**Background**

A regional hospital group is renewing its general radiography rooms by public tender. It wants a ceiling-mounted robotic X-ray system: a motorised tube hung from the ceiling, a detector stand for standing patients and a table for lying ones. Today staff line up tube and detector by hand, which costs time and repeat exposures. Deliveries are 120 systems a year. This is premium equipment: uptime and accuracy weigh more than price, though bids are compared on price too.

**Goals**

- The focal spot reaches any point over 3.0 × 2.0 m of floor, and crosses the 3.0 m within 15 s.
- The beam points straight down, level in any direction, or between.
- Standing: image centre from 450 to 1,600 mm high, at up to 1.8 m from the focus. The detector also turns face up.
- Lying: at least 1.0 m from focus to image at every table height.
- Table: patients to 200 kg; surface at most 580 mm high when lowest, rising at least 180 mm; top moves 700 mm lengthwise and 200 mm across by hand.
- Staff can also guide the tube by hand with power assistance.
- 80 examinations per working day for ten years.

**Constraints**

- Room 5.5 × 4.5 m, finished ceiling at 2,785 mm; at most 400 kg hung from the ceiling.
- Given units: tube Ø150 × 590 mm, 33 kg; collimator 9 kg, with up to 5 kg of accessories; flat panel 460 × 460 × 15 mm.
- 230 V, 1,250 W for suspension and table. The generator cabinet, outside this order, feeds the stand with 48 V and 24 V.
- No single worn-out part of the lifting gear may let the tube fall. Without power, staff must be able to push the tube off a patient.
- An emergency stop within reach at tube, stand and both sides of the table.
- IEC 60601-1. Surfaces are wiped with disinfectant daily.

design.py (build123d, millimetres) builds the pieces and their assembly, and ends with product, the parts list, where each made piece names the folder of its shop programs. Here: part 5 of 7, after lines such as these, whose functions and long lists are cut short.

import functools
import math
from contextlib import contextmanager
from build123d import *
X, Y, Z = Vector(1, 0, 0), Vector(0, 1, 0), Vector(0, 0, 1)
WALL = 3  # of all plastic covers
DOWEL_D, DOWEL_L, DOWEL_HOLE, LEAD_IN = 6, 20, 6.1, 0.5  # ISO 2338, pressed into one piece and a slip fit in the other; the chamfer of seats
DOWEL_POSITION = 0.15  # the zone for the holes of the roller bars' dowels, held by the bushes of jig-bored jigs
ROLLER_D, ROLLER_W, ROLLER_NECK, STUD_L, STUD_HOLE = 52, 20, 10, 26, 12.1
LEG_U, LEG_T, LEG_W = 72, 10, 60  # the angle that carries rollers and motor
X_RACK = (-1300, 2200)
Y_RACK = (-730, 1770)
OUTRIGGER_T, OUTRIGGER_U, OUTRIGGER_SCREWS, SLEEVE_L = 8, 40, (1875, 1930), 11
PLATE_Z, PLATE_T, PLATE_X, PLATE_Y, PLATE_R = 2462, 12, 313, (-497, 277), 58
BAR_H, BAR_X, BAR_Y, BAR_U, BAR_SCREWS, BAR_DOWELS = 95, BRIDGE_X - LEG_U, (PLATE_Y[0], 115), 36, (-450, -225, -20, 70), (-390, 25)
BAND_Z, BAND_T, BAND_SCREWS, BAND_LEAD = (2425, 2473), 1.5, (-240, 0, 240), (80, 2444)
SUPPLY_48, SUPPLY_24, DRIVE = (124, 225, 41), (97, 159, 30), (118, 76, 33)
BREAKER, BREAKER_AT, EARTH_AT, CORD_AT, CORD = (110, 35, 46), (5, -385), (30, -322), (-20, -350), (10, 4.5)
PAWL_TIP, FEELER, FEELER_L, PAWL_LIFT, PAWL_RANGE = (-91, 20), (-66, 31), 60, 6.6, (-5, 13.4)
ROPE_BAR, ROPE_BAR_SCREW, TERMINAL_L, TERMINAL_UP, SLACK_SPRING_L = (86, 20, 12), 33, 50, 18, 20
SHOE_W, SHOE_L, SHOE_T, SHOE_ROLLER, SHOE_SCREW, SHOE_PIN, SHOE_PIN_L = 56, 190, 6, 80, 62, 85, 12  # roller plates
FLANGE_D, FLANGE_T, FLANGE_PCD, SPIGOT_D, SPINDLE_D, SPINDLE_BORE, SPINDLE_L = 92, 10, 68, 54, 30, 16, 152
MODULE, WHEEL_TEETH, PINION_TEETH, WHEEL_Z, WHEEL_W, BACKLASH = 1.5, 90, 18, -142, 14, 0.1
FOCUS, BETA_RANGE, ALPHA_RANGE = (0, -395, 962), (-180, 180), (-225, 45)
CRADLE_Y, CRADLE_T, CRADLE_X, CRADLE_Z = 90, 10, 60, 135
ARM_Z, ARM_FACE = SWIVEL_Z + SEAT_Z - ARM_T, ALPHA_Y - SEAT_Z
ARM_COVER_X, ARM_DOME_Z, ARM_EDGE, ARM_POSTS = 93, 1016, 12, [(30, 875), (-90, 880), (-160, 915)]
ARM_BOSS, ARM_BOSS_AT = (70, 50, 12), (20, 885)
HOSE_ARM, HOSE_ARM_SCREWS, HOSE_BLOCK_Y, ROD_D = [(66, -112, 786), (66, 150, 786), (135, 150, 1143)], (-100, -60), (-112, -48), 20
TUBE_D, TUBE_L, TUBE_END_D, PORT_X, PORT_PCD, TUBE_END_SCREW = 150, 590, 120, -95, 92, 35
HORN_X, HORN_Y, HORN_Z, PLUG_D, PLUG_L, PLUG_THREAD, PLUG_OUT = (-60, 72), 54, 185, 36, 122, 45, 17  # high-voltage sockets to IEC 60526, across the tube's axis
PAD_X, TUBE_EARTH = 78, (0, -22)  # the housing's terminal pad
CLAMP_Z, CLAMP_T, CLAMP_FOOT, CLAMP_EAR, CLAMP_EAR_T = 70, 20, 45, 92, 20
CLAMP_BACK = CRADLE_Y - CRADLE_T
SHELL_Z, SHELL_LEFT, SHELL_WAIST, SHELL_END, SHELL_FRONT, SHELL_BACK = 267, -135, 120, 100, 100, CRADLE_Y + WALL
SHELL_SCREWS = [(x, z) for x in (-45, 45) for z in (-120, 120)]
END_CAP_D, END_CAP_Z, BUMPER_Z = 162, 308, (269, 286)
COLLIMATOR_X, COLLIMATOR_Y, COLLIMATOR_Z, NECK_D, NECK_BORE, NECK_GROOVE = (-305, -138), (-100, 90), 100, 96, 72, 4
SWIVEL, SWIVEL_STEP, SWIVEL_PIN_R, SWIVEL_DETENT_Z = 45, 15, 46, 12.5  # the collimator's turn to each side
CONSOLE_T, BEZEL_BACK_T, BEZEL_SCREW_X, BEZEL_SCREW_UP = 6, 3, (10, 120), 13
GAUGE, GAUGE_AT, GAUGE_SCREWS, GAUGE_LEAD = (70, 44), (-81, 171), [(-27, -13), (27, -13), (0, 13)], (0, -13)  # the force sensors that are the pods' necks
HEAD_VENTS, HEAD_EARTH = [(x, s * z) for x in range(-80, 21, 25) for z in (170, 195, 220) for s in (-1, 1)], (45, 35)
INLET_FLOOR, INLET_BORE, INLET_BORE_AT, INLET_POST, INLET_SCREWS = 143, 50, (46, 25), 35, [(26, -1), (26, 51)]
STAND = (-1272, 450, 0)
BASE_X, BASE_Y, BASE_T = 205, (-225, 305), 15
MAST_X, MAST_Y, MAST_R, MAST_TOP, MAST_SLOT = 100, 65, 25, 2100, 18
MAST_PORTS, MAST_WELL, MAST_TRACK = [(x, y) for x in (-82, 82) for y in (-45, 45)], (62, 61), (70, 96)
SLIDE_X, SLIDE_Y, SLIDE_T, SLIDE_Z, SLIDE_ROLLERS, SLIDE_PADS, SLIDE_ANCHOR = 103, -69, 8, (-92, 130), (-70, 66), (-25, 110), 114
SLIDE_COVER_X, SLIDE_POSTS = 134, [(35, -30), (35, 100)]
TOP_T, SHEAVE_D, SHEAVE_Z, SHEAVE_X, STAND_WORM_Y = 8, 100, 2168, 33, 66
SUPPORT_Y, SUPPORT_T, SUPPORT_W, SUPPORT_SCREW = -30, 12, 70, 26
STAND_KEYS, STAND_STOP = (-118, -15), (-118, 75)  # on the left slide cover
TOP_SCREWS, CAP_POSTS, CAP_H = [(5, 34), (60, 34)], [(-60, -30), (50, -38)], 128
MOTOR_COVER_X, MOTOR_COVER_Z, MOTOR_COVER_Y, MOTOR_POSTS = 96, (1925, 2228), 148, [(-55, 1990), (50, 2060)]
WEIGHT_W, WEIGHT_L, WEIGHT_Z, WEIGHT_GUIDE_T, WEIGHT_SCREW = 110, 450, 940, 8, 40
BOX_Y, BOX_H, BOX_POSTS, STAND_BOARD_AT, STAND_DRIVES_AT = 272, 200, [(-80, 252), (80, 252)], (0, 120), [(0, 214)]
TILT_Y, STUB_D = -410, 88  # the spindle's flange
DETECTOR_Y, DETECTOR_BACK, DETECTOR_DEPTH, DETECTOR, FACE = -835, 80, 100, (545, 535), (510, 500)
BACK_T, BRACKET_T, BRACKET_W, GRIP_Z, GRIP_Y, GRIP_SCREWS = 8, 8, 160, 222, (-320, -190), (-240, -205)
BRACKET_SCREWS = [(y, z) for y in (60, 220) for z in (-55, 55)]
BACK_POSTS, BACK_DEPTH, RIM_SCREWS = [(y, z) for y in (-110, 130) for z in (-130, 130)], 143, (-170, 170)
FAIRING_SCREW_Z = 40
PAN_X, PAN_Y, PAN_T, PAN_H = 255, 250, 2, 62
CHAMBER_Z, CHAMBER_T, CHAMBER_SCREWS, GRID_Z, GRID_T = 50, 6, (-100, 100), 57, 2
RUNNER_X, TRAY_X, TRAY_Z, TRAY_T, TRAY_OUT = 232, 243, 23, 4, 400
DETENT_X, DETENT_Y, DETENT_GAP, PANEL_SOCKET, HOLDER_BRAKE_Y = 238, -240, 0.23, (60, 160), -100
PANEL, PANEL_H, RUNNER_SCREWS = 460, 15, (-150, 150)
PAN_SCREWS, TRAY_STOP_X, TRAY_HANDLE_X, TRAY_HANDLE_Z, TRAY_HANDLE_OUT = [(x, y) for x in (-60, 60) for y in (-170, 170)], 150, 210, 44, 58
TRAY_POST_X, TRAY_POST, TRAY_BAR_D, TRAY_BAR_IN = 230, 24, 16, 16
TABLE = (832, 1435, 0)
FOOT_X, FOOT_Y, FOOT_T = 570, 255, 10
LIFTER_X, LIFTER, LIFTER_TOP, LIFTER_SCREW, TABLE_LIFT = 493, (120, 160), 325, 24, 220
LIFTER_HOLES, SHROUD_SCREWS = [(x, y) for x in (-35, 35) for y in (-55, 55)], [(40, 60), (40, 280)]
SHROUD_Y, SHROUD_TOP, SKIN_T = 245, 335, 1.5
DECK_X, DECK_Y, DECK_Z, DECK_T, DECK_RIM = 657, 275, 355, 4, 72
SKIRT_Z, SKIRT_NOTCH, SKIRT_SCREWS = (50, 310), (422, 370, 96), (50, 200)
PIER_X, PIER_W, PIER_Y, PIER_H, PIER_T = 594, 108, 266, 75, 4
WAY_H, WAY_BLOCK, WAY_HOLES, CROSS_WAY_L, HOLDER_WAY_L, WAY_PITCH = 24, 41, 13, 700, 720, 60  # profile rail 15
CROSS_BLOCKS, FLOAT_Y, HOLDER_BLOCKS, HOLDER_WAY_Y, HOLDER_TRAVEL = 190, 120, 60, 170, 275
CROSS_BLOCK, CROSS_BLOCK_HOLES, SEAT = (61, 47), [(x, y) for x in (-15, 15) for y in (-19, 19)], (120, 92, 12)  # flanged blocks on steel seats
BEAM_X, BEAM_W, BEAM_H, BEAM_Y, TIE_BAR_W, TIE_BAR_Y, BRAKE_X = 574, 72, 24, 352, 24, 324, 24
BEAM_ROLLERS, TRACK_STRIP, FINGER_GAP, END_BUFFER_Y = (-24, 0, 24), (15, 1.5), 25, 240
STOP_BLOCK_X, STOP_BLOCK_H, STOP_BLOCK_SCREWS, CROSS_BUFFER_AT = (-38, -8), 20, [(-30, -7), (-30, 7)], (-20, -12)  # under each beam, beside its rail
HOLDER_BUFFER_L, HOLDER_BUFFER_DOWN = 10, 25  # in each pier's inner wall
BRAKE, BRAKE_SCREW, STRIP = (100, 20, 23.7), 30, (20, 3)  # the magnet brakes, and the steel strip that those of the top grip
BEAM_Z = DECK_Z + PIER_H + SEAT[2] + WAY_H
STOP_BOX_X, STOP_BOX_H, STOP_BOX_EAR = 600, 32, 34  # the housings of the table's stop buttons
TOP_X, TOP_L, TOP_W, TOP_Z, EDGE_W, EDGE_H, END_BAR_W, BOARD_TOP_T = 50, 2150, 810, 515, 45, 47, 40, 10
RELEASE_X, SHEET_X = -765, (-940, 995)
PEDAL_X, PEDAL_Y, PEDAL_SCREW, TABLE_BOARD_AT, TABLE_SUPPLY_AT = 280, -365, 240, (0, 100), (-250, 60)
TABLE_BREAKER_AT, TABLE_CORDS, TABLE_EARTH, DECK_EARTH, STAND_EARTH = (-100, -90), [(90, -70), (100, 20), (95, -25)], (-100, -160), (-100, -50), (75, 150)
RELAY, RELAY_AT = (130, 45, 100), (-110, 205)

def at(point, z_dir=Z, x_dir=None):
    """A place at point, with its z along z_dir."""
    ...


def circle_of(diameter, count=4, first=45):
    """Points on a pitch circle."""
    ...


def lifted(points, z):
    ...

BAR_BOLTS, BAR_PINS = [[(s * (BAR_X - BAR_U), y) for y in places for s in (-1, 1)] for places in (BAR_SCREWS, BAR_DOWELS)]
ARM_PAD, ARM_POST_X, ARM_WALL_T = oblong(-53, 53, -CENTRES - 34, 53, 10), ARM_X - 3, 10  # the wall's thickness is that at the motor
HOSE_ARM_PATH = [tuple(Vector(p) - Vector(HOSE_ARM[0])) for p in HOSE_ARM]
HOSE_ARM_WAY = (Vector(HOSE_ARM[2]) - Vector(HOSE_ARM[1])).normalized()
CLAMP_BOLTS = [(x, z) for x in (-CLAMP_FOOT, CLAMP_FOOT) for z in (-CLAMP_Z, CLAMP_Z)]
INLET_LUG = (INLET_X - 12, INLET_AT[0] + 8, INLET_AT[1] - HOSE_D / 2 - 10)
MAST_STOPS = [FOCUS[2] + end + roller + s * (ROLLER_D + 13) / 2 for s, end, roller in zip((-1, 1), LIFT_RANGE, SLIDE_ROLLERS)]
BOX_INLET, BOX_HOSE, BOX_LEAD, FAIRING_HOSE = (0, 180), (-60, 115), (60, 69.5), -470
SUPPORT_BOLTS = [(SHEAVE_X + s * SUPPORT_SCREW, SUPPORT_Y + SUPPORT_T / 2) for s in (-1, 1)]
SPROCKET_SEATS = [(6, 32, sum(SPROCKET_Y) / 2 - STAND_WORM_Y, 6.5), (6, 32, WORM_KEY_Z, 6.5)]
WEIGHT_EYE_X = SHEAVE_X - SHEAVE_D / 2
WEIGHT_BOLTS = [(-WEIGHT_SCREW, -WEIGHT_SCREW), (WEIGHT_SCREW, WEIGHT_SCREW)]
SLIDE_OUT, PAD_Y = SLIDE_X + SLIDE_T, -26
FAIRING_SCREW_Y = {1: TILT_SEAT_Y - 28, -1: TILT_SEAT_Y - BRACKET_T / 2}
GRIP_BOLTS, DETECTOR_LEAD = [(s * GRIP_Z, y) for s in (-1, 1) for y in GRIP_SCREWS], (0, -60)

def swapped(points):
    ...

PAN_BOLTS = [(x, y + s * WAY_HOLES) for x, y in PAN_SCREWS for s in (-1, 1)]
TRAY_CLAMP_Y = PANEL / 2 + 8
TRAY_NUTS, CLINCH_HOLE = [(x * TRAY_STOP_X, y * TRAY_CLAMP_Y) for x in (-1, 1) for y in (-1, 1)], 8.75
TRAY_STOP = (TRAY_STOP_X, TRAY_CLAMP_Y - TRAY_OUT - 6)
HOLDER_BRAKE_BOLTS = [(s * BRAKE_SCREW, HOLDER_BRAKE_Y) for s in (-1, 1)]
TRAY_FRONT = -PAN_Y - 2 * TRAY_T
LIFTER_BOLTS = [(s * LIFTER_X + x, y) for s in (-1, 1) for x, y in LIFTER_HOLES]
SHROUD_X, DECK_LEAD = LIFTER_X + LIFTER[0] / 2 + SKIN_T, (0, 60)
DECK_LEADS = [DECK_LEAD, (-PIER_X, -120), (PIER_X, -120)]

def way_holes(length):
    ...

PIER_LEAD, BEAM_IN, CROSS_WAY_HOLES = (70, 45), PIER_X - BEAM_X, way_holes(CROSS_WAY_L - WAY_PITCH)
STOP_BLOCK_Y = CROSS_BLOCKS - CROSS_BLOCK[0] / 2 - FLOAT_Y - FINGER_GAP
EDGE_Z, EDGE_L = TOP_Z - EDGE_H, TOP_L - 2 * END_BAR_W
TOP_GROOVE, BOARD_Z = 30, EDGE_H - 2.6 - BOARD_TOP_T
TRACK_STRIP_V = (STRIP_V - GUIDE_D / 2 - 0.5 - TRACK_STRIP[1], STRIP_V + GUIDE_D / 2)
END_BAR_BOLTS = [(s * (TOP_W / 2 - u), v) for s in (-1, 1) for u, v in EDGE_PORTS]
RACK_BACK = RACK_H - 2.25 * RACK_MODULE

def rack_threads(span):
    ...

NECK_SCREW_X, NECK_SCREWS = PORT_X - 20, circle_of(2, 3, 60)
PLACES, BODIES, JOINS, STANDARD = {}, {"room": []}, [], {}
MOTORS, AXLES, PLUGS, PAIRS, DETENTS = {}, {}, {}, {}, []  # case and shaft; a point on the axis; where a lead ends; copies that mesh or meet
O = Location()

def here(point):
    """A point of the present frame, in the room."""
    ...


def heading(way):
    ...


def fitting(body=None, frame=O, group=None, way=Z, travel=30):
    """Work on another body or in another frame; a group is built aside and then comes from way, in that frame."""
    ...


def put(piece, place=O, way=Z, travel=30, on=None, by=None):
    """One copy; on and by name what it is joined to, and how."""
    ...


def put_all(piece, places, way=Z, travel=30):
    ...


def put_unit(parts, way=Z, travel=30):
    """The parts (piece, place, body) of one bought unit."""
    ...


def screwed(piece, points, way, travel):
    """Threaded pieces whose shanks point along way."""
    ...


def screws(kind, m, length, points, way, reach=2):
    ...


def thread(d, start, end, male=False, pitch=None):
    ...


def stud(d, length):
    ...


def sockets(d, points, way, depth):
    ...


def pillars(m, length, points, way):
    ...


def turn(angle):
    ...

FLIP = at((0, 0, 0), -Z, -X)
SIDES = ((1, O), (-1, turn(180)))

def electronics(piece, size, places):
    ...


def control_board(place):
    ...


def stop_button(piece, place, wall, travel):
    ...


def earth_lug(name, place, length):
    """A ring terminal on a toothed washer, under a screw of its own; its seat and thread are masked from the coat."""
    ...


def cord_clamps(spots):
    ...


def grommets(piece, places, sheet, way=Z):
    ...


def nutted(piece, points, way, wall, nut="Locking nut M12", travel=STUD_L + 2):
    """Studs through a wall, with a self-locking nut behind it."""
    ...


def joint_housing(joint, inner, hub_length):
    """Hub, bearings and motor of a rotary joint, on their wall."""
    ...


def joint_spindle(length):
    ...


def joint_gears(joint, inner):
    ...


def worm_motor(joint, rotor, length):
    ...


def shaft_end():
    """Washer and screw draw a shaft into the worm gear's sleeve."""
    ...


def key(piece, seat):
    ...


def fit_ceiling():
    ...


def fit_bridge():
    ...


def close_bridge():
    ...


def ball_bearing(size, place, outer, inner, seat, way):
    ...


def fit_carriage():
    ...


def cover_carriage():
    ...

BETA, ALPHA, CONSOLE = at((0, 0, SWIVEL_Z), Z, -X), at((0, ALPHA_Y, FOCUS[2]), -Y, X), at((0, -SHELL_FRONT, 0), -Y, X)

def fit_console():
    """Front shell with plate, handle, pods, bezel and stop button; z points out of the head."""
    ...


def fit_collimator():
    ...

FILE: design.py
def fit_head():
    with fitting("head", Pos(*FOCUS), "head", -Y, 160):
        put("Cradle", at((0, CLAMP_BACK, 0), Y, X))
        earth_lug("cradle", at((HEAD_EARTH[0], CLAMP_BACK, HEAD_EARTH[1]), -Y, X), 10)
        saddles = put_all("Tube saddle", [Pos(0, 0, s * CLAMP_Z) for s in (-1, 1)], -Y)
        screws("Sunk", 6, 20, [(x, CRADLE_Y, z) for x, z in CLAMP_BOLTS], -Y)
        tube = put_unit([(f"Tube {part}", O, None) for part in ("housing", "envelope", "anode", "cathode", "stator", "window")], -Y, 90)[0]
        clamps = put_all("Tube clamp", [Pos(0, 0, s * CLAMP_Z) * turn(180) for s in (-1, 1)], -Y, 90)
        JOINS.extend([name, tube, "clamp"] for name in saddles + clamps)
        screws("Cap", 6, 35, [(s * CLAMP_EAR, -CLAMP_EAR_T, z) for z in (-CLAMP_Z, CLAMP_Z) for s in (-1, 1)], Y)
        put_all("Tube plug", [at((HORN_X[1], HORN_Y, s * HORN_Z), X, -s * Z) for s in (-1, 1)], X, PLUG_L + 5)
        earth_lug("tube", at((PAD_X, *TUBE_EARTH), X, Y), 8)
        pillars(5, INLET_POST, [(PAD_X, *p) for p in INLET_SCREWS], -X)
        fit_collimator()
        with fitting(frame=at((0, CRADLE_Y, 0), -Y, X)):
            joint_spindle(20)
        with fitting(group="rear shell", way=Y, travel=260):
            put("Hose inlet", O, X, 40, put("Rear shell"), "glue")
            screws("Cap", 4, 25, [INLET_LUG], -Y)
            put("Locking nut M4", at(Vector(INLET_LUG) - Y * 16, -Y), -Y, 12)
        screws("Button", 4, 12, [(x, SHELL_BACK, z) for x, z in SHELL_SCREWS], -Y)
        screws("Cap", 5, 40, [(INLET_FLOOR, *p) for p in INLET_SCREWS], -X, 50)
        with fitting(frame=CONSOLE):
            fit_console()
        for side in (O, FLIP):
            with fitting(frame=side):
                with fitting(group="cap"):
                    put("Bumper ring", Pos(0, 0, BUMPER_Z[0]), -Z, 20, put("End cap"), "press")
                screws("Sunk", 5, 25, [(s * TUBE_END_SCREW, 0, END_CAP_Z) for s in (-1, 1)], -Z)


def fit_arm():
    with fitting("column", BETA):
        joint_spindle(30)
    with fitting("arm"):
        with fitting(group="arm", way=-Z, travel=160):
            put("Arm", Pos(0, 0, ARM_Z))
            with fitting(frame=ALPHA):
                joint_housing("alpha", "head", 22)
            fit_head()
            with fitting(frame=ALPHA):
                joint_gears("alpha", "head")
            with fitting(frame=BETA):
                joint_housing("beta", "column", 22)
        with fitting(frame=BETA):
            joint_gears("beta", "column")
        for s, piece in ((1, "Right arm cover"), (-1, "Left arm cover")):
            pillars(4, ARM_COVER_X - WALL - ARM_POST_X, [(s * ARM_POST_X, y, z) for y, z in ARM_POSTS], -s * X)
            put(piece, Pos(0, 0, FOCUS[2]), s * X, 100)
            screws("Button", 4, 8, [(s * ARM_COVER_X, y, z) for y, z in ARM_POSTS], -s * X)
        put("Arm boss", Pos(ARM_COVER_X, *ARM_BOSS_AT), X, 20, "Right arm cover-1", "glue")
        x, _, z = HOSE_ARM[0]
        put("Hose block", Pos(x, 0, z), -Z, 60)
        with fitting(group="hose arm", way=-Z, travel=10):
            put("Hose arm", Pos(*HOSE_ARM[0]))
            put("Clamp stud", at(Vector(HOSE_ARM[2]) + HOSE_ARM_WAY * 11, HOSE_ARM_WAY, Y), HOSE_ARM_WAY, 16)
            put("Hose clamp", at(HOSE_ARM[2], -HOSE_ARM_WAY, Y.cross(-HOSE_ARM_WAY)), HOSE_ARM_WAY, 14)
        screws("Cap", 6, 80, [(x, y, z - ROD_D / 2) for y in HOSE_ARM_SCREWS], Z)


def holder_frame():
    floor = put("Holder pan")
    put("Clinch nut", Pos(*TRAY_STOP, PAN_T), Z, 5, floor, "press")
    grommets("Pan grommet", [Pos(*DETECTOR_LEAD, 0)], floor)
    for s, side in SIDES:
        with fitting(frame=side):
            put("Tray runner", at((0, PAN_Y, 0), -Y, X), -X, 10)
            screws("Button", 4, 10, [(PAN_X, y, 42) for y in RUNNER_SCREWS], -X)


def detent(body, nose, catches, travel):
    """A ball plunger, whose ball looks along the nose's -z."""
    name, way = f"detent {len(DETENTS) + 1}", Plane(nose).z_dir
    ball = put_unit([("Plunger body", nose, body), ("Plunger ball", nose, name)], way, travel)[1]
    DETENTS.append({"name": name, "on": body, "pair": [ball, catches], "at": here(nose.position), "axis": heading(way)})


def detents(body, catches):
    """One in each runner catches the closed tray."""
    for s in (-1, 1):
        detent(body, Pos(s * DETENT_X, DETENT_Y, TRAY_Z + TRAY_T + DETENT_GAP), catches, 70)


def catch(body):
    return next(found["pair"] for found in DETENTS if found["on"] == body)


def tray_stop():
    return screws("Cap", 6, 16, [(*TRAY_STOP, 0)], Z)[0]


def tray(in_table):
    """The stand's has a bow handle and its panel in it; the table's has a bar on two posts, and is loaded afterwards. Returns the screw that meets the stop."""
    with fitting(group="tray", way=-Y, travel=540):
        name = put("Table tray" if in_table else "Tray")
        for x, y in TRAY_NUTS:
            put("Clinch nut", Pos(x, y, TRAY_Z) * FLIP, -Z, 5, name, "press")
        with fitting(frame=Pos(0, TRAY_FRONT, TRAY_HANDLE_Z)):
            if in_table:
                with fitting(group="tray bar", way=-Y):
                    bar = put("Tray bar", Pos(0, -TRAY_HANDLE_OUT, 0))
                    for s in (-1, 1):
                        put("Tray post", at((s * TRAY_POST_X, 0, 0), s * Z, s * X), s * X, 20, bar, "glue")
            else:
                put("Tray handle", O, -Y, 10)
            screws("Button", 6, 12, [(s * (TRAY_POST_X if in_table else TRAY_HANDLE_X), TRAY_T, 0) for s in (-1, 1)], -Y)
        screw = None if in_table else flat_panel()
    return screw or flat_panel()


def flat_panel():
    """Two thumb screws free it. Returns the screw that meets the tray's stop."""
    top = TRAY_Z + TRAY_T
    bar, heads = at((-TRAY_STOP_X - 20, TRAY_CLAMP_Y, top), X, Y), [(x, TRAY_CLAMP_Y, top + PANEL_H + 3) for x in (-TRAY_STOP_X, TRAY_STOP_X)]
    put("Flat panel", Pos(0, 0, top))
    with fitting(frame=turn(180)):
        put("Panel clamp", bar)
        screwed("Thumb screw", heads, -Z, 32)
    put("Panel hook", bar)
    return screws("Button", 6, 35, heads, -Z)[1]


def chamber():
    put("Exposure chamber", Pos(0, 0, CHAMBER_Z))
    for s in (-1, 1):
        screws("Cap", 3, 30, [(s * PAN_X, y, CHAMBER_Z + CHAMBER_T / 2) for y in CHAMBER_SCREWS], -s * X)


def grid(body):
    with fitting(body):
        put("Scatter grid", Pos(0, 0, GRID_Z), -Y, 540)


SLIDE, TILT, DETECTOR_AT = Pos(0, 0, FOCUS[2]), at((0, TILT_Y, 0), Y, -X), at((DETECTOR_BACK, DETECTOR_Y, 0), X, -Z)
SHEAVE = at((SHEAVE_X, STAND_WORM_Y, SHEAVE_Z), Y, -Z)


def fit_detector():
    with fitting(frame=DETECTOR_AT):
        with fitting(group="detector"):
            put("Detector plate")
            with fitting(frame=Pos(0, 0, BACK_T)):
                with fitting(group="holder"):
                    holder_frame()
                screws("Button", 4, 8, lifted(PAN_BOLTS, PAN_T), -Z)
                chamber()
            shell_copy = put("Detector shell", O, Z, 110)
            for s in (-1, 1):
                screws("Button", 4, 12, [(s * DETECTOR[1] / 2, y, BACK_T / 2) for y in RIM_SCREWS], -s * X)
            with fitting(frame=Pos(0, 0, BACK_T)):
                with fitting("stand tray"):
                    screw = tray(in_table=False)
                PAIRS["stand tray"] = [screw, tray_stop()]
                detents("detector", "Tray-1")
                grid("stand grid")
            put("Carbon face", Pos(0, 0, DETECTOR_DEPTH), Z, 10, shell_copy, "glue")
            put("Patient grip", Pos(0, 0, -ROD_D / 2), -Z)
            screws("Cap", 6, 30, lifted(GRIP_BOLTS, -ROD_D), Z)
        screws("Cap", 8, 16, lifted(swapped(BRACKET_SCREWS), -BRACKET_T), Z)
        pillars(5, BACK_DEPTH - WALL, lifted(swapped(BACK_POSTS), 0), Z)
        put("Detector back", O, -Z, 160)
        screws("Button", 5, 12, lifted(swapped(BACK_POSTS), -BACK_DEPTH), Z)
    for s, piece in ((1, "Front fairing"), (-1, "Rear fairing")):
        put(piece, O, s * X, 100)
        screws("Button", 4, 10, [(s * (DETECTOR_BACK + WALL), FAIRING_SCREW_Y[s], e * FAIRING_SCREW_Z) for e in (-1, 1)], -s * X)


def fit_slide():
    with fitting("slide", SLIDE, "slide", Z, 1260):
        put("Slide frame")
        put("Arm tube", TILT, -Y, 10)
        screws("Sunk", 8, 25, [(x, SLIDE_Y, z) for x, z in circle_of(FLANGE_PCD)], -Y)
        for s in (1, -1):
            PAIRS["lift rollers"] = nutted("Track roller", [(s * SLIDE_X, 0, z) for z in SLIDE_ROLLERS], s * X, SLIDE_T)
            put_all("Glide screw", [at((s * (MAST_X + 0.1), PAD_Y, z), s * X) for z in SLIDE_PADS], s * X, 14)
        with fitting(group="chain eye", way=-X):
            anchor = put("Rope stud", at((SLIDE_X, 0, SLIDE_ANCHOR), -X))
            put("Chain eye", at((SHEAVE_X + SHEAVE_D / 2 - 4, 0, SLIDE_ANCHOR), X), X, 55, anchor, "glue")  # against the head, with retaining compound
        put("Locking nut M12", at((SLIDE_OUT, 0, SLIDE_ANCHOR), X), X, 20)
    with fitting("slide", SLIDE):
        for s, piece in ((1, "Right slide cover"), (-1, "Left slide cover")):
            pillars(4, SLIDE_COVER_X - WALL - SLIDE_OUT, [(s * SLIDE_OUT, y, z) for y, z in SLIDE_POSTS], -s * X)
            with fitting(group="slide cover", way=s * X, travel=140):
                cover = put(piece)
                if s < 0:
                    stop_button("Stop button", at((-SLIDE_COVER_X, *STAND_STOP), -X), WALL, 30)
                    put("Keypad", at((-SLIDE_COVER_X, *STAND_KEYS), -X), -X, 10, cover, "glue")
            screws("Button", 4, 8, [(s * SLIDE_COVER_X, y, z) for y, z in SLIDE_POSTS], -s * X)
        with fitting(frame=TILT):
            joint_spindle(30)
        with fitting("detector"):
            with fitting(group="tilt", way=-Y, travel=160):
                put("Tilt bracket")
                with fitting(frame=TILT):
                    joint_housing("tilt", "slide", 20)
            with fitting(frame=TILT):
                joint_gears("tilt", "slide")
            fit_detector()


def fit_stand():
    top = MAST_TOP + TOP_T
    with fitting(frame=Pos(*STAND), group="stand", way=-X):
        put("Stand base")
        column = put("Stand column", Pos(0, 0, BASE_T))
        screws("Sunk", 10, 35, lifted(MAST_PORTS, 0), Z)
        with fitting(frame=Pos(0, 0, BASE_T)):
            earth_lug("stand", Pos(*STAND_EARTH, 0) * turn(90), 8)
            control_board(STAND_BOARD_AT)
            electronics("Twin servo drive", DRIVE, STAND_DRIVES_AT)
            pillars(8, BOX_H, lifted(BOX_POSTS, 0), -Z)
            with fitting(group="box", travel=210):
                box = put("Stand box", Pos(0, 0, BOX_H + SKIN_T) * FLIP)
                put("Stand box side", at((-MAST_X, 0, BOX_H), X, -Z), -X, 10, box, "weld")
                grommets("Conduit grommet", [Pos(*BOX_INLET, BOX_H)], box)
                grommets("Hose grommet", [Pos(*BOX_HOSE, BOX_H)], box)
            screws("Button", 8, 12, lifted(BOX_POSTS, BOX_H + SKIN_T), -Z)
        fit_slide()
        PAIRS["lift stops"] = screws("Cap", 8, 8, [(-MAST_TRACK[0], 0, z) for z in MAST_STOPS], X)
        with fitting("weight", Pos(0, 0, WEIGHT_Z), "weight", Z, MAST_TOP - WEIGHT_Z + 30):
            put("Counterweight")
            for way, z in ((-Z, -WEIGHT_GUIDE_T), (Z, WEIGHT_L)):
                put("Weight guide", Pos(0, 0, z), way)
                face = z + WEIGHT_GUIDE_T * (z > 0)
                put_all("Large washer", [at(p, way) for p in lifted(WEIGHT_BOLTS, face)], way)
                screws("Cap", 6, 20, lifted(WEIGHT_BOLTS, face + 1.6 * way.Z), -way)
            screwed("Chain bolt", [(WEIGHT_EYE_X, 0, WEIGHT_L)], -Z, 30)
        with fitting(group="top plate"):
            put("Top plate", Pos(0, 0, MAST_TOP))
            with fitting(frame=SHEAVE, group="sprocket", way=-X):
                with fitting("sprocket"):
                    shaft = put("Sprocket shaft")
                    for seat in SPROCKET_SEATS:
                        key("Key 6x6x32", seat)
                    put("Sprocket", Pos(0, 0, -STAND_WORM_Y), -Z, 60)  # keyed, between collar and spacer
                    put("Shaft spacer", Pos(0, 0, SUPPORT_Y + SUPPORT_T - STAND_WORM_Y), -Z)
                with fitting(frame=Pos(0, 0, SUPPORT_Y - STAND_WORM_Y) * turn(90), group="support", way=-Z):
                    JOINS.append([ball_bearing(6004, O, None, "sprocket", put("Sprocket support"), Z), shaft, "press"])
            screws("Sunk", 6, 20, lifted(SUPPORT_BOLTS, MAST_TOP), Z)
        screws("Sunk", 10, 30, lifted(MAST_PORTS, top), -Z)
        put("Sheave bracket", Pos(0, 0, top), Y, 120)
        screws("Button", 8, 12, lifted(TOP_SCREWS, top + 6), -Z)
        with fitting(frame=SHEAVE):
            worm_motor("lift", "sprocket", 75)
            with fitting("sprocket"):
                shaft_end()
        pillars(5, CAP_H - WALL, lifted(CAP_POSTS, top), -Z)
        put("Stand cap", Pos(0, 0, top), Z, 140)
        screws("Button", 5, 12, lifted(CAP_POSTS, top + CAP_H), -Z)
        pillars(4, MOTOR_COVER_Y - WALL - MAST_Y, [(x, MAST_Y, z) for x, z in MOTOR_POSTS], -Y)
        put("Motor cover", Pos(0, 0, SHEAVE_Z), Y, 80)
        screws("Button", 4, 8, [(x, MOTOR_COVER_Y, z) for x, z in MOTOR_POSTS], -Y)
        for z in range(500, 1801, 430):  # hold the lift motor's lead
            put("Cable clip", Pos(BOX_LEAD[0], MAST_Y, z), Y, 10, column, "glue")


def profile_rail(piece, length, body, blocks):
    """A rail along x with its two blocks."""
    put_unit([(piece, O, None)] + [(f"{piece} block", Pos(s * blocks, 0, 0), body) for s in (-1, 1)])
    screws("Cap", 4, 12, [(x, 0, 7.2) for x in way_holes(length)], -Z)


def fit_float_frame():
    """Two beams with their rails, tied together; the blocks and the brakes of this move stand on the piers."""
    roof = DECK_Z + PIER_H
    for s, side in SIDES:
        with fitting(frame=side * Pos(BEAM_X + BRAKE_X, 0, roof)):
            put_all("Spacer sleeve", [Pos(0, e * BRAKE_SCREW, 0) for e in (-1, 1)])
            put("Bar brake", at((0, 0, SLEEVE_L), Z, Y))  # grips the beam
            screws("Cap", 6, 25, [(0, e * BRAKE_SCREW, -PIER_T) for e in (-1, 1)], Z)
    with fitting("beams", Pos(0, 0, BEAM_Z), "float frame"):
        put_all("Tie bar", [Pos(0, s * TIE_BAR_Y, BEAM_H / 2) for s in (-1, 1)])
        for s, side in SIDES:
            with fitting(frame=side * Pos(BEAM_X, 0, 0)):
                put("Cross beam", O, X, 10)
                screws("Sunk", 6, 90, [(BEAM_W / 2, e * TIE_BAR_Y, BEAM_H / 2) for e in (-1, 1)], -X)
                for e in (-1, 1):
                    screwed("Guide roller", [(x, e * BEAM_Y, BEAM_H / 2) for x in BEAM_ROLLERS], -e * Y, 12)
                screwed("End buffer", [(BEAM_W / 2, e * END_BUFFER_Y, BEAM_H / 2) for e in (-1, 1)], -X, 12)
                PAIRS["cross blocks"] = put_unit([("Cross way", at((0, 0, 0), -Z, Y), None)] + [("Cross way block", at((0, e * CROSS_BLOCKS, 0), -Z, Y), "deck") for e in (1, -1)], -Z)[1:]
                screws("Sunk", 5, 30, [(0, y, BEAM_H) for y in CROSS_WAY_HOLES], -Z)
                with fitting(group="stop block", way=-Z):
                    put("Stop block")
                    PAIRS["cross stops"] = [screwed("End buffer", [(CROSS_BUFFER_AT[0], e * STOP_BLOCK_Y, CROSS_BUFFER_AT[1])], -e * Y, 12)[0] for e in (1, -1)]
                screws("Sunk", 5, 30, lifted(STOP_BLOCK_SCREWS, -STOP_BLOCK_H), Z)
            with fitting(frame=side):
                face = TIE_BAR_Y + TIE_BAR_W / 2
                put_all("Spacer sleeve", [at((e * BRAKE_SCREW, face, BEAM_H / 2), Y) for e in (-1, 1)], Y)
                put("Bar brake", at((0, face + SLEEVE_L, BEAM_H / 2), Y), Y)  # grips the strip in the edge rail
                screws("Cap", 6, 45, [(e * BRAKE_SCREW, face - TIE_BAR_W, BEAM_H / 2) for e in (-1, 1)], Y)
    screws("Cap", 5, 25, [(s * BEAM_X + x, e * CROSS_BLOCKS + y, roof - PIER_T) for s in (-1, 1) for e in (-1, 1) for y, x in CROSS_BLOCK_HOLES], Z)


def fit_table_top():
    def end_bar(side):
        with fitting(frame=side * Pos(EDGE_L / 2, 0, 0)):
            name = put("Top end bar", O, X, 10)
            screws("Sunk", 6, 60, [(END_BAR_W, y, z) for y, z in END_BAR_BOLTS], -X)
        return name
    with fitting("top", Pos(TOP_X, 0, EDGE_Z)):
        with fitting(group="top", way=X, travel=1700):
            board = put("Table board", Pos(0, 0, BOARD_Z))
            for s, side in SIDES:
                with fitting(frame=side * at((-EDGE_L / 2, -TOP_W / 2, 0), X, Y), group="edge", way=-X, travel=20):
                    edge = put("Edge rail")
                    put("Brake strip", O, X, 20, edge, "glue")
                    for v in TRACK_STRIP_V:
                        put("Track strip", Pos(0, v, 0), X, 20, edge, "glue")
                JOINS.append([edge, board, "glue"])
            for s, side in SIDES:
                with fitting(frame=side * at((STOP_BOX_X, -TOP_W / 2, EDGE_H / 2), -Y)):
                    put_all("Slot nut", [Pos(e * STOP_BOX_EAR, 0, -11.8) for e in (-1, 1)], X, 500)
                    with fitting(group="stop box"):
                        put("Stop box")
                        stop_button("Stop button", Pos(0, 0, STOP_BOX_H), WALL, 30)
                    screws("Button", 4, 12, [(e * STOP_BOX_EAR, 0, 4) for e in (-1, 1)], -Z)
            end_bar(O)
            with fitting(frame=at((RELEASE_X - TOP_X, -TOP_W / 2, EDGE_H / 2), -Y)):
                put("Slot nut", Pos(0, 0, -11.8), -X, 260)
                put("Release knob")
        end_bar(turn(180))
        put("Examination sheet", Pos(sum(SHEET_X) / 2 - TOP_X, 0, EDGE_H), Z, 10, "Edge rail-1", "rests")
        JOINS.append(["Examination sheet-1", "Edge rail-2", "rests"])


LIFTER_STAGES = ["right lifter stage", "left lifter stage"]

def fit_table():
    with fitting(frame=Pos(*TABLE), group="table", way=X):
        put("Table base")
        for s, side in SIDES:
            MOTORS["table"] = put_unit([("Lifter case", side * Pos(LIFTER_X, 0, 0), None), ("Lifter ram", side * Pos(LIFTER_X, 0, 0), "deck"), ("Lifter sleeve", side * Pos(LIFTER_X, 0, 0), LIFTER_STAGES[s < 0])])[:2]
        screws("Sunk", 8, 25, lifted(LIFTER_BOLTS, 0), Z)
        with fitting(frame=Pos(0, 0, FOOT_T)):
            earth_lug("table", Pos(*TABLE_EARTH, 0), 10)
            cord_clamps(TABLE_CORDS)
            electronics("Breaker", BREAKER, [TABLE_BREAKER_AT])
            control_board(TABLE_BOARD_AT)
            electronics("Lifter supply", SUPPLY_48, [TABLE_SUPPLY_AT])
            electronics("Safety relay", RELAY, [RELAY_AT])
        put("Pedal bar")
        screws("Button", 6, 12, [(s * PEDAL_SCREW, -FOOT_Y + 28, FOOT_T + 4) for s in (-1, 1)], -Z)
        for s, side in SIDES:
            with fitting(frame=side):
                put("Table shroud", O, Z, 360)
                for e in (-1, 1):
                    screws("Button", 5, 8, [(e * SHROUD_X, -y, z) for y, z in SHROUD_SCREWS], -e * X)
        with fitting("deck"):
            with fitting(group="deck", travel=330):
                deck = put("Table deck", Pos(0, 0, DECK_Z) * FLIP)
                for s in (-1, 1):
                    with fitting(frame=at((s * PIER_X, 0, DECK_Z + PIER_H), -Z, -s * Y)):
                        pier = put("Table pier", O, -Z, 30, deck, "weld")
                        for e in (-1, 1):
                            put("Block seat", Pos(e * CROSS_BLOCKS, 0, -SEAT[2]), -Z, 10, pier, "weld")
                        grommets("Pier grommet", [at((PIER_LEAD[0], PIER_W / 2, PIER_LEAD[1]), -Y)], pier, Y)
                        screwed("Holder buffer", [(0, PIER_W / 2, HOLDER_BUFFER_DOWN)], -Y, 12)
                fit_float_frame()
                grommets("Deck grommet", [Pos(*p, DECK_Z - DECK_T) for p in DECK_LEADS], deck, -Z)
                earth_lug("deck", at((*DECK_EARTH, DECK_Z - DECK_T), -Z, X), 6)
                for s, side in SIDES:
                    with fitting(frame=side):
                        put("Table skirt", O, -Z, 40)
                        for e in (-1, 1):
                            screws("Tapping", 3.5, 9.5, [(e * DECK_X, -y, DECK_Z - DECK_RIM + 14) for y in SKIRT_SCREWS], -e * X)
            screws("Cap", 8, 20, lifted(LIFTER_BOLTS, DECK_Z), -Z)
            for s in (-1, 1):
                with fitting(frame=Pos(0, -s * HOLDER_WAY_Y, DECK_Z)):
                    profile_rail("Holder way", HOLDER_WAY_L, "holder", HOLDER_BLOCKS)
        with fitting("holder", Pos(0, 0, DECK_Z + WAY_H)):
            with fitting(group="holder", travel=100):
                holder_frame()
                stop = tray_stop()
                put("Bar brake", at((0, HOLDER_BRAKE_Y, 0), -Z), -Z)  # grips the deck
                screws("Button", 6, 12, lifted(HOLDER_BRAKE_BOLTS, PAN_T), -Z)
            screws("Button", 4, 8, lifted(PAN_BOLTS, PAN_T), -Z)
            with fitting("table tray"):
                PAIRS["table tray"] = [tray(in_table=True), stop]
                screwed("Holder button", [(0, TRAY_FRONT, TRAY_HANDLE_Z)], Y, 8)
            chamber()
            detents("holder", "Table tray-1")
            grid("table grid")
        fit_table_top()


def lay_out():
    fit_ceiling()
    fit_bridge()
    fit_carriage()
    close_bridge()
    cover_carriage()
    fit_arm()
    fit_stand()
    fit_table()


def copies(piece, shape):
    return [place * shape for place in PLACES[piece]]


# Materials and finishes
ALU, EXTRUSION, STEEL, SHEET = "aluminium 6061-T6", "aluminium 6063-T6", "mild steel S235", "steel DC01"
WHITE, WHITE_ABS, PALE, GREY, DARK = "#ecebe4 paint", "#ecebe4 plastic", "#cfcfc9 paint", "#85837f paint", "#4a4745 paint"
MADE = {
    (EXTRUSION, "aluminium"): ["Front rail", "Rear rail", "Left bridge rail", "Right bridge rail", "Toe clamp", "Festoon rail", "Festoon bracket", "Truck", "Roller bar", "Left roller bar", "Axle lug", "Axle support",
                               "Sensor bracket", "Panel clamp", "Panel hook"],
    (EXTRUSION, WHITE): ["Section a", "Section b", "Section c", "Section d", "Section e", "Stand column"],
    (EXTRUSION, GREY): ["Edge rail", "Top end bar", "Tray handle", "Tray bar", "Patient grip"],
    (EXTRUSION, DARK): ["Head handle"],
    (ALU, "aluminium"): ["Carriage plate", "Cross bar", "Hoist cheek", "Rope pulley", "Joint hub", "Cradle", "Tube saddle", "Tube clamp", "Console plate", "Name plate", "Arm tube", "Detector plate", "Tie bar",
                         "Outrigger", "Sprocket support", "Stop block"],
    (ALU, WHITE): ["End ring a", "End ring b", "End ring c", "End ring d", "Hose block", "Tray post"],
    (ALU, "#d9a35c paint"): ["Top plate"],
    ("aluminium 5052-H32", PALE): ["Rail end bar", "Bridge cap"],
    ("aluminium 5052-H32", WHITE): ["Carriage panel", "Hose hood", "Hood end", "Stand box", "Stand box side", "Tray", "Table tray", "Bezel back", "Pod back"],
    ("aluminium 5052-H32", "#55555c paint"): ["Band", "Tail band", "Table shroud"],
    ("aluminium 5052-H32", DARK): ["Holder pan"],
    ("aluminium A356", "aluminium"): ["Arm", "Rope drum"],
    (STEEL, WHITE): ["Cross tie", "Saddle", "Table deck", "Table pier", "Block seat"],
    (STEEL, DARK): ["Ceiling rose", "Table base"],
    (STEEL, "#6b6966 paint"): ["Stand base"],
    (STEEL, "zinc steel"): ["Roller plate", "Yoke b", "Yoke c", "Yoke d", "Rope anchor", "Rope bar", "Port ring", "Sheave bracket", "Counterweight"],
    ("structural steel S355", "zinc steel"): ["Slide frame", "Tilt bracket", "Cross beam"],
    ("stainless spring steel 301", "steel"): ["Track strip"],
    ("stainless steel 420", "steel"): ["Brake strip"],
    ("structural steel S355", GREY): ["Hose arm"],
    (SHEET, WHITE): ["Table skirt"],
    ("steel C45", "steel"): ["Drum shaft", "Sprocket shaft", "Ratchet", "Pawl"],
    ("alloy steel 42CrMo4", "steel"): ["Spindle", "Gear wheel", "Pinion", "Guide bar"],
    ("acetal (POM)", WHITE_ABS): ["Weight guide", "Tray runner", "End cap", "Collar"],
    ("acrylic", "#fffbe0 plastic"): ["Diffuser"],
    ("ABS", WHITE_ABS): ["Carriage cover", "Right arm cover", "Left arm cover", "Front shell", "Rear shell", "Bezel", "Stand cap", "Motor cover", "Right slide cover", "Left slide cover",
                         "Front fairing", "Rear fairing", "Detector shell", "Detector back"],
    ("PA12", WHITE): ["Upper pod", "Lower pod", "Stop guard", "Hose inlet", "Screen neck", "Arm boss", "Stop box"],
    ("PA12", PALE): ["Key strip"],
    ("FR4", "green plastic"): ["Control board", "Key board"],
}


def unit(name, grams, finish="steel", threads=(), material="steel"):
    return {"bought": name, "grams": grams, "finish": finish, "material": material, **({"threads": list(threads)} if threads else {})}


RACK = "rack set module 1.5 in C45, greased: rack 15 x 8 in lengths of 500, tapped M4, with a pinion of 30 teeth"
TRAVEL, PLANETARY = (f"planetary gear servo motor 48 V 100 W, 0.32 N m, {ratio}:1, with {kind} brake and absolute encoder" for ratio, kind in ((25, "current-applied"), (43, "spring-applied")))
WORM, TUBE = "worm gear servo motor 48 V 400 W, 1.27 N m, 60:1, with brake and absolute encoder", "rotating-anode X-ray tube 150 kV 50 kW in its housing, with thermal switch"
TAPER, LIFTING = "taper roller bearing 32006, 30 x 55 x 17", "three-stage lifting column, linear actuator with motor 24 V 6000 N 10 mm/s, self-locking telescopic lead screw and Hall encoder"
CROSS_WAY = "profile rail 15 x 700, tapped from its back, with two flanged blocks, 23 kN static"
TOUCH, PLUNGER = "12 inch touch computer 24 V 15 W", "spring ball plunger M6 x 15 with locking patch, 7 to 14 N"
STOP = "emergency stop button 16 mm, two contacts 24 V 2 A, with nut"
DRUM_HOLD = "spring-applied brake 24 V 30 W, 16 N m, with keyed hub, bore 20"
GROMMETS = {"Band": (30, 24, BAND_T), "Bezel": (25, 19, BEZEL_BACK_T), "Pan": (20, 15, PAN_T), "Plate": (35, 28, PLATE_T), "Conduit": (52, 45, SKIN_T), "Hose": (42, 35, SKIN_T), "Deck": (25, 19, DECK_T), "Pier": (20, 15, PIER_T)}
BOUGHT = {
    "Ceiling stud": {"bought": "ROD M12x110"},  # ends at the ceiling; the builder's anchor above it is left out
    "Nut M12": {"bought": "ISO4032 M12"}, "Locking nut M12": {"bought": "ISO7040 M12"}, "Locking nut M8": {"bought": "ISO7040 M8"}, "Locking nut M4": {"bought": "ISO10511 M4"}, "Clamp stud": {"bought": "ROD M8x25"},
    "Bar plug": {"bought": "ISO2338 6x10", "finish": WHITE}, "Feeler pin": {"bought": f"ISO2338 8x{FEELER_L}"},
    "Dowel": {"bought": f"ISO2338 {DOWEL_D}x{DOWEL_L}"}, "Swivel pin": {"bought": f"ISO2338 {DOWEL_D}x14"}, "Plate pin": {"bought": f"ISO2338 {DOWEL_D}x{SHOE_PIN_L}"},
    "Nut M3": {"bought": "ISO4032 M3"}, "Thin nut M6": {"bought": "ISO4035 M6"}, "Thin nut M8": {"bought": "ISO4035 M8"},
    "Toothed washer": unit("toothed lock washer DIN 6798 A 4.3", 0.2, "zinc steel"), "Thumb screw": unit("flat knurled thumb screw DIN 653 M6 x 30", 23, "zinc steel", stud(6, 30)),
    "Rope terminal": unit("swaged threaded end M8 x 50 for 4 mm wire rope", 30, threads=stud(8, TERMINAL_L)), "Link terminal": unit("swaged threaded end M3 x 25 for 1.5 mm wire rope", 1.3, threads=stud(3, 25)),
    "Slack spring": unit("compression spring 1.4 x 12.5, free length 30, 4 N/mm, solid at 11", 3, material="spring steel"),
    "Catch switch": unit("flat inductive proximity switch 24 V, 3 mm", 10, "black plastic", material="PA6"),
    "Safety relay": unit("two-channel safety relay 24 V with cross-fault monitoring, manual reset and three force-guided contacts 6 A, off delay 0.3 s", 300, "#e0b91e plastic", material="PA6"),
    "Force sensor": unit("three-axis force sensor 70 x 44 x 40, 500 N, with amplifier 24 V, CAN", 260, WHITE, sockets(5, lifted(GAUGE_SCREWS, 0), Z, 13), "aluminium"),
    "Switch frame": unit("safety contact edge 14 x 8 as a frame, 24 V", 60, WHITE_ABS, material="rubber"),
    "Tube plug": unit("right-angle high-voltage plug 75 kV, IEC 60526, with ring nut", 320, "black plastic", [thread(PLUG_THREAD, (0, 0, 0), (0, 0, -8), True, 1.5)], "bakelite"),
    "Keypad": unit("self-adhesive membrane keypad with four keys 24 V", 15, GREY, material="PC"),
    "Holder button": unit("brake release push button 24 V 1 A, stud M4", 5, DARK, stud(4, 5), "PA6"),
    "End buffer": unit("rubber buffer 20 x 25, stud M6", 16, "black rubber", stud(6, 10), "rubber"),
    "Holder buffer": unit("rubber buffer 20 x 10, stud M6", 10, "black rubber", stud(6, 10), "rubber"),
    "Sprocket": unit("duplex sprocket 06B-2, 33 teeth, bore 20 with keyway", 850),
    **{f"Bearing {size} {ring} ring": {"bought": f"BEARING {size}"} for size in (6000, 6004) for ring in ("inner", "outer")},
    "Taper cup": unit(TAPER, 56), "Taper cone": unit(TAPER, 114),
    "Lock nut": unit("lock nut KMFE 6, M30 x 1.5, with locking screw", 55, threads=[thread(30, (0, 0, 0), (0, 0, 9.5), pitch=1.5)]),
    "Key 8x7x20": unit("parallel key DIN 6885 A 8 x 7 x 20", 8), "Key 8x7x40": unit("parallel key DIN 6885 A 8 x 7 x 40", 17), "Key 6x6x32": unit("parallel key DIN 6885 A 6 x 6 x 32", 9),
    **{f"Shoulder screw 10x{n}": unit(f"shoulder screw ISO 7379 10 x {n}, M8", 16 + n * 0.6, "blackened steel", stud(8, 13)) for n in (10, 50)},
    "End washer": unit("shaft end washer M6, 30 x 4", 21, "zinc steel"), "Large washer": unit("large washer ISO 7093 M6, 18 x 1.6", 3, "zinc steel"), "Clinch nut": {"bought": "CLINCH M6"},
    **{f"{place} grommet": unit(f"rubber grommet for a {d} mm hole in {t:g} mm", round(d * (t + 3) / 50), "black rubber", material="rubber") for place, (d, _, t) in GROMMETS.items()},
    "Nylon washer": unit("large nylon washer M6, 18 x 1.6", 0.4, WHITE_ABS, material="PA6"),
    "Cord clamp": unit("cord grip, nylon cable clamp for 7 mm, M4", 1, "black plastic", material="PA6"),
    "Cable clip": unit("self-adhesive cable clip for 7 mm", 1, WHITE_ABS, material="PA6"),
    "Earth lug": unit("crimp ring terminal M4 for the earth wire, 1.5-2.5 mm2", 0.8, "tin", material="copper"),
    "Plunger body": unit(PLUNGER, 2.5, "blackened steel", [thread(6, (0, 0, 15), (0, 0, 0), True)]), "Plunger ball": unit(PLUNGER, 0.18, material="hardened steel"),
    "Tie spacer": unit("spacer sleeve 13 x 22 x 24", 47), "Shaft spacer": unit("spacer sleeve 20 x 27 x 4", 8),
    "Axle spacer": unit("spacer sleeve 10 x 14 x 24", 14), "Axle shim": unit("shim ring 10 x 14 x 1", 0.6),
    "Spacer sleeve": unit("spacer sleeve 6.4 x 12 x 11", 2.4, "aluminium", material="aluminium"), "Long sleeve": unit("spacer sleeve 6.4 x 12 x 42", 9, "aluminium", material="aluminium"),
    "Track roller": unit("stud track roller 52 x 20, M12, sealed, 8 kN", 325, threads=stud(12, STUD_L)),
    "Guide roller": unit("stud track roller 22 x 11, M10, sealed, 4 kN", 48, threads=stud(10, 10)),
    "Small roller": unit("eccentric needle track roller 26 x 6.5, shank 8 with M6, sealed, 4.5 kN", 30, threads=[thread(6, (0, 0, 1 - SHOE_T), (0, 0, -SHOE_T - 4), True)]),
    "Link pulley": unit("rope pulley 24 on ball bearing, stud M5", 22, threads=stud(5, 6)),
    "Buffer": unit("rubber-covered steel stop 25 x 40, stud M10", 95, "black rubber", stud(10, 10), "rubber"),
    "Long rack": unit(RACK, 2600, threads=sockets(4, rack_threads(X_RACK), -Y, RACK_BACK)), "Short rack": unit(RACK, 1860, threads=sockets(4, rack_threads(Y_RACK), -Y, RACK_BACK)), "Rack pinion": unit(RACK, 140),
    "Travel motor": unit(TRAVEL, 1350, "blackened steel"), "Travel motor shaft": unit(TRAVEL, 45), "Gear motor": unit(PLANETARY, 1350, "blackened steel"), "Gear motor shaft": unit(PLANETARY, 45),
    "Worm motor": unit(WORM, 4100, "#3c4f6e paint", material="aluminium"), "Worm sleeve": unit(WORM, 335),
    "Balance spring": unit("spiral balance spring in its can, 160 x 22, strip 20 x 0.95, 22 turns, 5 N m wound, less 0.19 N m a turn", 1500),
    "Breaker": unit("two-pole circuit breaker 230 V C6 with mains inlet terminal block and earth terminal", 230, "#cfcfc9 plastic", material="PA6"),
    "Supply 48 V": unit("enclosed power supply 115-240 V to 48 V 12.5 A", 1100, "aluminium", material="aluminium"),
    "Supply 24 V": unit("enclosed power supply 115-240 V to 24 V 6.5 A", 480, "aluminium", material="aluminium"),
    "Lifter supply": unit("enclosed power supply 115-240 V to 24 V 20 A, with two motor channels and a two-channel enable", 1100, "aluminium", material="aluminium"),
    "Servo drive": unit("servo drive 48 V 10 A, 30 A peak, CAN, with brake output and two-channel safe torque off", 280, "black paint", material="aluminium"),
    "Twin servo drive": unit("two-axis servo drive 48 V 10 A, 30 A peak, CAN, with brake outputs and two-channel safe torque off", 320, "black paint", material="aluminium"),
    "Draw-wire sensor": unit("absolute draw-wire sensor 24 V, CAN, 4 m", 180, "black plastic", material="aluminium"),
    "Hose clamp": unit("hinged hose clamp 80, M8", 40, WHITE_ABS, sockets(8, [(0, 0, 0)], -Z, 11), "PA6"),
    "Hose trolley": unit("cable trolley for C-rail 30, stud M8", 110, threads=[thread(8, (0, 0, -5), (0, 0, -14), True)]),
    "Hose outlet": unit("hose flange 80", 120, WHITE_ABS, material="PA6"),
    "LED strip": unit("LED strip 24 V 6 W, warm white", 15, "#fffbe0 plastic", material="PC"),
    "Tube housing": unit(TUBE, 27000, PALE, sockets(6, [(PORT_X, y, z) for y, z in circle_of(PORT_PCD)], X, 14)
                         + sockets(5, [(PAD_X, *p) for p in INLET_SCREWS], -X, 10) + sockets(4, [(PAD_X, *TUBE_EARTH)], -X, 9)
                         + [thread(PLUG_THREAD, (HORN_X[1], HORN_Y, s * HORN_Z), (HORN_X[1] - 9, HORN_Y, s * HORN_Z), pitch=1.5) for s in (-1, 1)]
                         + [t for s in (-1, 1) for t in sockets(5, [(e * TUBE_END_SCREW, 0, s * TUBE_L / 2) for e in (-1, 1)], -s * Z, 14)], "aluminium"),
    "Tube envelope": unit(TUBE, 950, "clear", material="glass"), "Tube window": unit(TUBE, 10, "aluminium", material="aluminium"), "Tube anode": unit(TUBE, 2100), "Tube cathode": unit(TUBE, 450), "Tube stator": unit(TUBE, 2500, "copper", material="copper"),
    "Collimator": unit("X-ray collimator 150 kV with swivel neck and LED field lamp 24 V 30 W", 9000, WHITE,
                       [thread(6, *[Vector(NECK_SCREW_X, 0, 0) + Vector(0, y, z) * d / 2 for d in (NECK_D, NECK_BORE)]) for y, z in NECK_SCREWS]
                       + sockets(6, [(PORT_X - SWIVEL_DETENT_Z, NECK_D / 2, 0)], -Y, (NECK_D - NECK_BORE) / 2), "aluminium"),
    "Screen": unit(TOUCH, 950, "black plastic", material="glass"), "Display": unit(TOUCH, 90, "#8b82bd plastic", material="glass"),
    "Stop button": unit(STOP, 25, "#b3262c plastic", [thread(16, (0, 0, 0), (0, 0, -12), True, 1)], "PA6"),
    "Stop button nut": unit(STOP, 1, "black plastic", [thread(16, (0, 0, 0), (0, 0, 4), pitch=1)], "PA6"),
    "Drum brake": unit(DRUM_HOLD, 2800, "blackened steel"), "Brake hub": unit(DRUM_HOLD, 200),
    "Wire end": unit("threaded end M3 x 20 for the wire of a draw-wire sensor", 1, threads=stud(3, 20)),
    "Bumper ring": unit("rubber bumper ring 147 x 160 x 17", 48, "#55555c plastic", material="rubber"),
    "Glide screw": unit("self-locking thrust screw M8 x 16 with nylon patch and acetal pad", 5, threads=[thread(8, (0, 0, 16), (0, 0, 2), True)]),
    "Chain bolt": unit("chain anchor bolt M12 for 06B-2", 60, "zinc steel", stud(12, 20)), "Chain eye": unit("chain anchor eye 16 for 06B-2", 45, "zinc steel"),
    "Rope stud": unit("headed anchor stud 16 x 24, M12", 80, "zinc steel", stud(12, STUD_L)),
    "Flat panel": unit("wireless flat panel detector 460 x 460 x 15, field 430 x 430, fed with 24 V 20 W", 3800, DARK, material="aluminium"),
    "Scatter grid": unit("scatter grid 10:1 in a slide-in frame 486 x 485", 1500, DARK, material="aluminium"),
    "Exposure chamber": unit("three-field ionisation chamber 464 x 440 with preamplifier 24 V, for the generator's exposure control", 700, GREY,
                             [t for s in (-1, 1) for t in sockets(3, [(s * RUNNER_X, y, CHAMBER_T / 2) for y in CHAMBER_SCREWS], -s * X, 9)], "PC"),
    "Carbon face": unit("carbon fibre panel 510 x 500 x 2", 790, "#29292c plastic", material="carbon fibre"),
    "Table board": unit("radiolucent laminate table top 2070 x 750 x 10, for 200 kg", 14000, WHITE_ABS, material="phenolic laminate"),
    "Examination sheet": {**unit("non-woven examination sheet", 90, "#3fa0dc plastic", material="fabric"), "prop": True},
    "Holder way": unit("profile rail 15 x 720 with two short blocks", 900),
    "Holder way block": unit("profile rail 15 x 720 with two short blocks", 150, threads=sockets(4, [(0, s * WAY_HOLES, WAY_H) for s in (-1, 1)], -Z, 8)),
    "Cross way": unit(CROSS_WAY, 955, threads=sockets(5, [(x, 0, 0) for x in CROSS_WAY_HOLES], Z, 8)), "Cross way block": unit(CROSS_WAY, 210, threads=sockets(5, lifted(CROSS_BLOCK_HOLES, WAY_H), -Z, 11)),
    "Lifter case": unit(LIFTING, 4200, "aluminium", sockets(8, lifted(LIFTER_HOLES, FOOT_T), Z, 16) + sockets(5, [(LIFTER[0] / 2, s * v, z) for v, z in SHROUD_SCREWS for s in (-1, 1)], -X, 7.5), "aluminium"),
    "Lifter sleeve": unit(LIFTING, 1800, "aluminium", material="aluminium"),
    "Lifter ram": unit(LIFTING, 4400, "aluminium", sockets(8, lifted(LIFTER_HOLES, DECK_Z - DECK_T), -Z, 20), "aluminium"),
    "Bar brake": unit("permanent-magnet bar brake 100 x 20 with a pole that floats 3 mm, pull 900 N, released at 24 V 6 W", 340, threads=sockets(6, [(s * BRAKE_SCREW, 0, 0) for s in (-1, 1)], Z, 14)),
    "Pedal bar": unit("foot switch with four pedals 24 V", 1900, "#3b3b40 plastic", material="ABS"),
    "Release knob": unit("brake release push button 24 V, stud M4", 20, PALE, stud(4, 8), "PA6"),
    "Slot nut": unit("slot nut 24 x 20 x 8.8, M4", 11, "aluminium", sockets(4, [(0, 0, 8.8)], -Z, 8.8), "aluminium"),
}


def pieces():
    made = {name: {"folder": name.lower().replace(" ", "_"), "material": material, "finish": finish} for (material, finish), names in MADE.items() for name in names}
    made["Spindle"]["threads"] = [thread(SPINDLE_D, (0, 0, -SPINDLE_L), (0, 0, WHEEL_Z + 1), True, 1.5)]
    made["Hose arm"]["threads"] = sockets(8, HOSE_ARM_PATH[-1:], -HOSE_ARM_WAY, 14)
    return {**made, **BOUGHT, **STANDARD}


def tolerances():
    dowel_holes = {"Carriage plate": BAR_PINS, "Roller bar": [(y, BAR_U) for y in BAR_DOWELS], "Left roller bar": [(-y, BAR_U) for y in BAR_DOWELS]}
    return {**{piece: {"features": [{"at": [*p, LEG_T / 2], "position": DOWEL_POSITION} for p in spots]} for piece, spots in dowel_holes.items()},
            "together": [["Roller plate", f"Section {letter}"] for letter in "bcde"]}


def joint(name, kind, on, moves, point, axis, span=None, **more):
    return {"name": name, "type": kind, "on": on, "moves": moves, "at": list(point), "axis": list(axis), **({"range": list(span)} if span else {}), **more}


def on_stand(x, y, z):
    return [STAND[0] + x, STAND[1] + y, z]


def on_table(x, y, z):
    return [TABLE[0] + x, TABLE[1] + y, z]
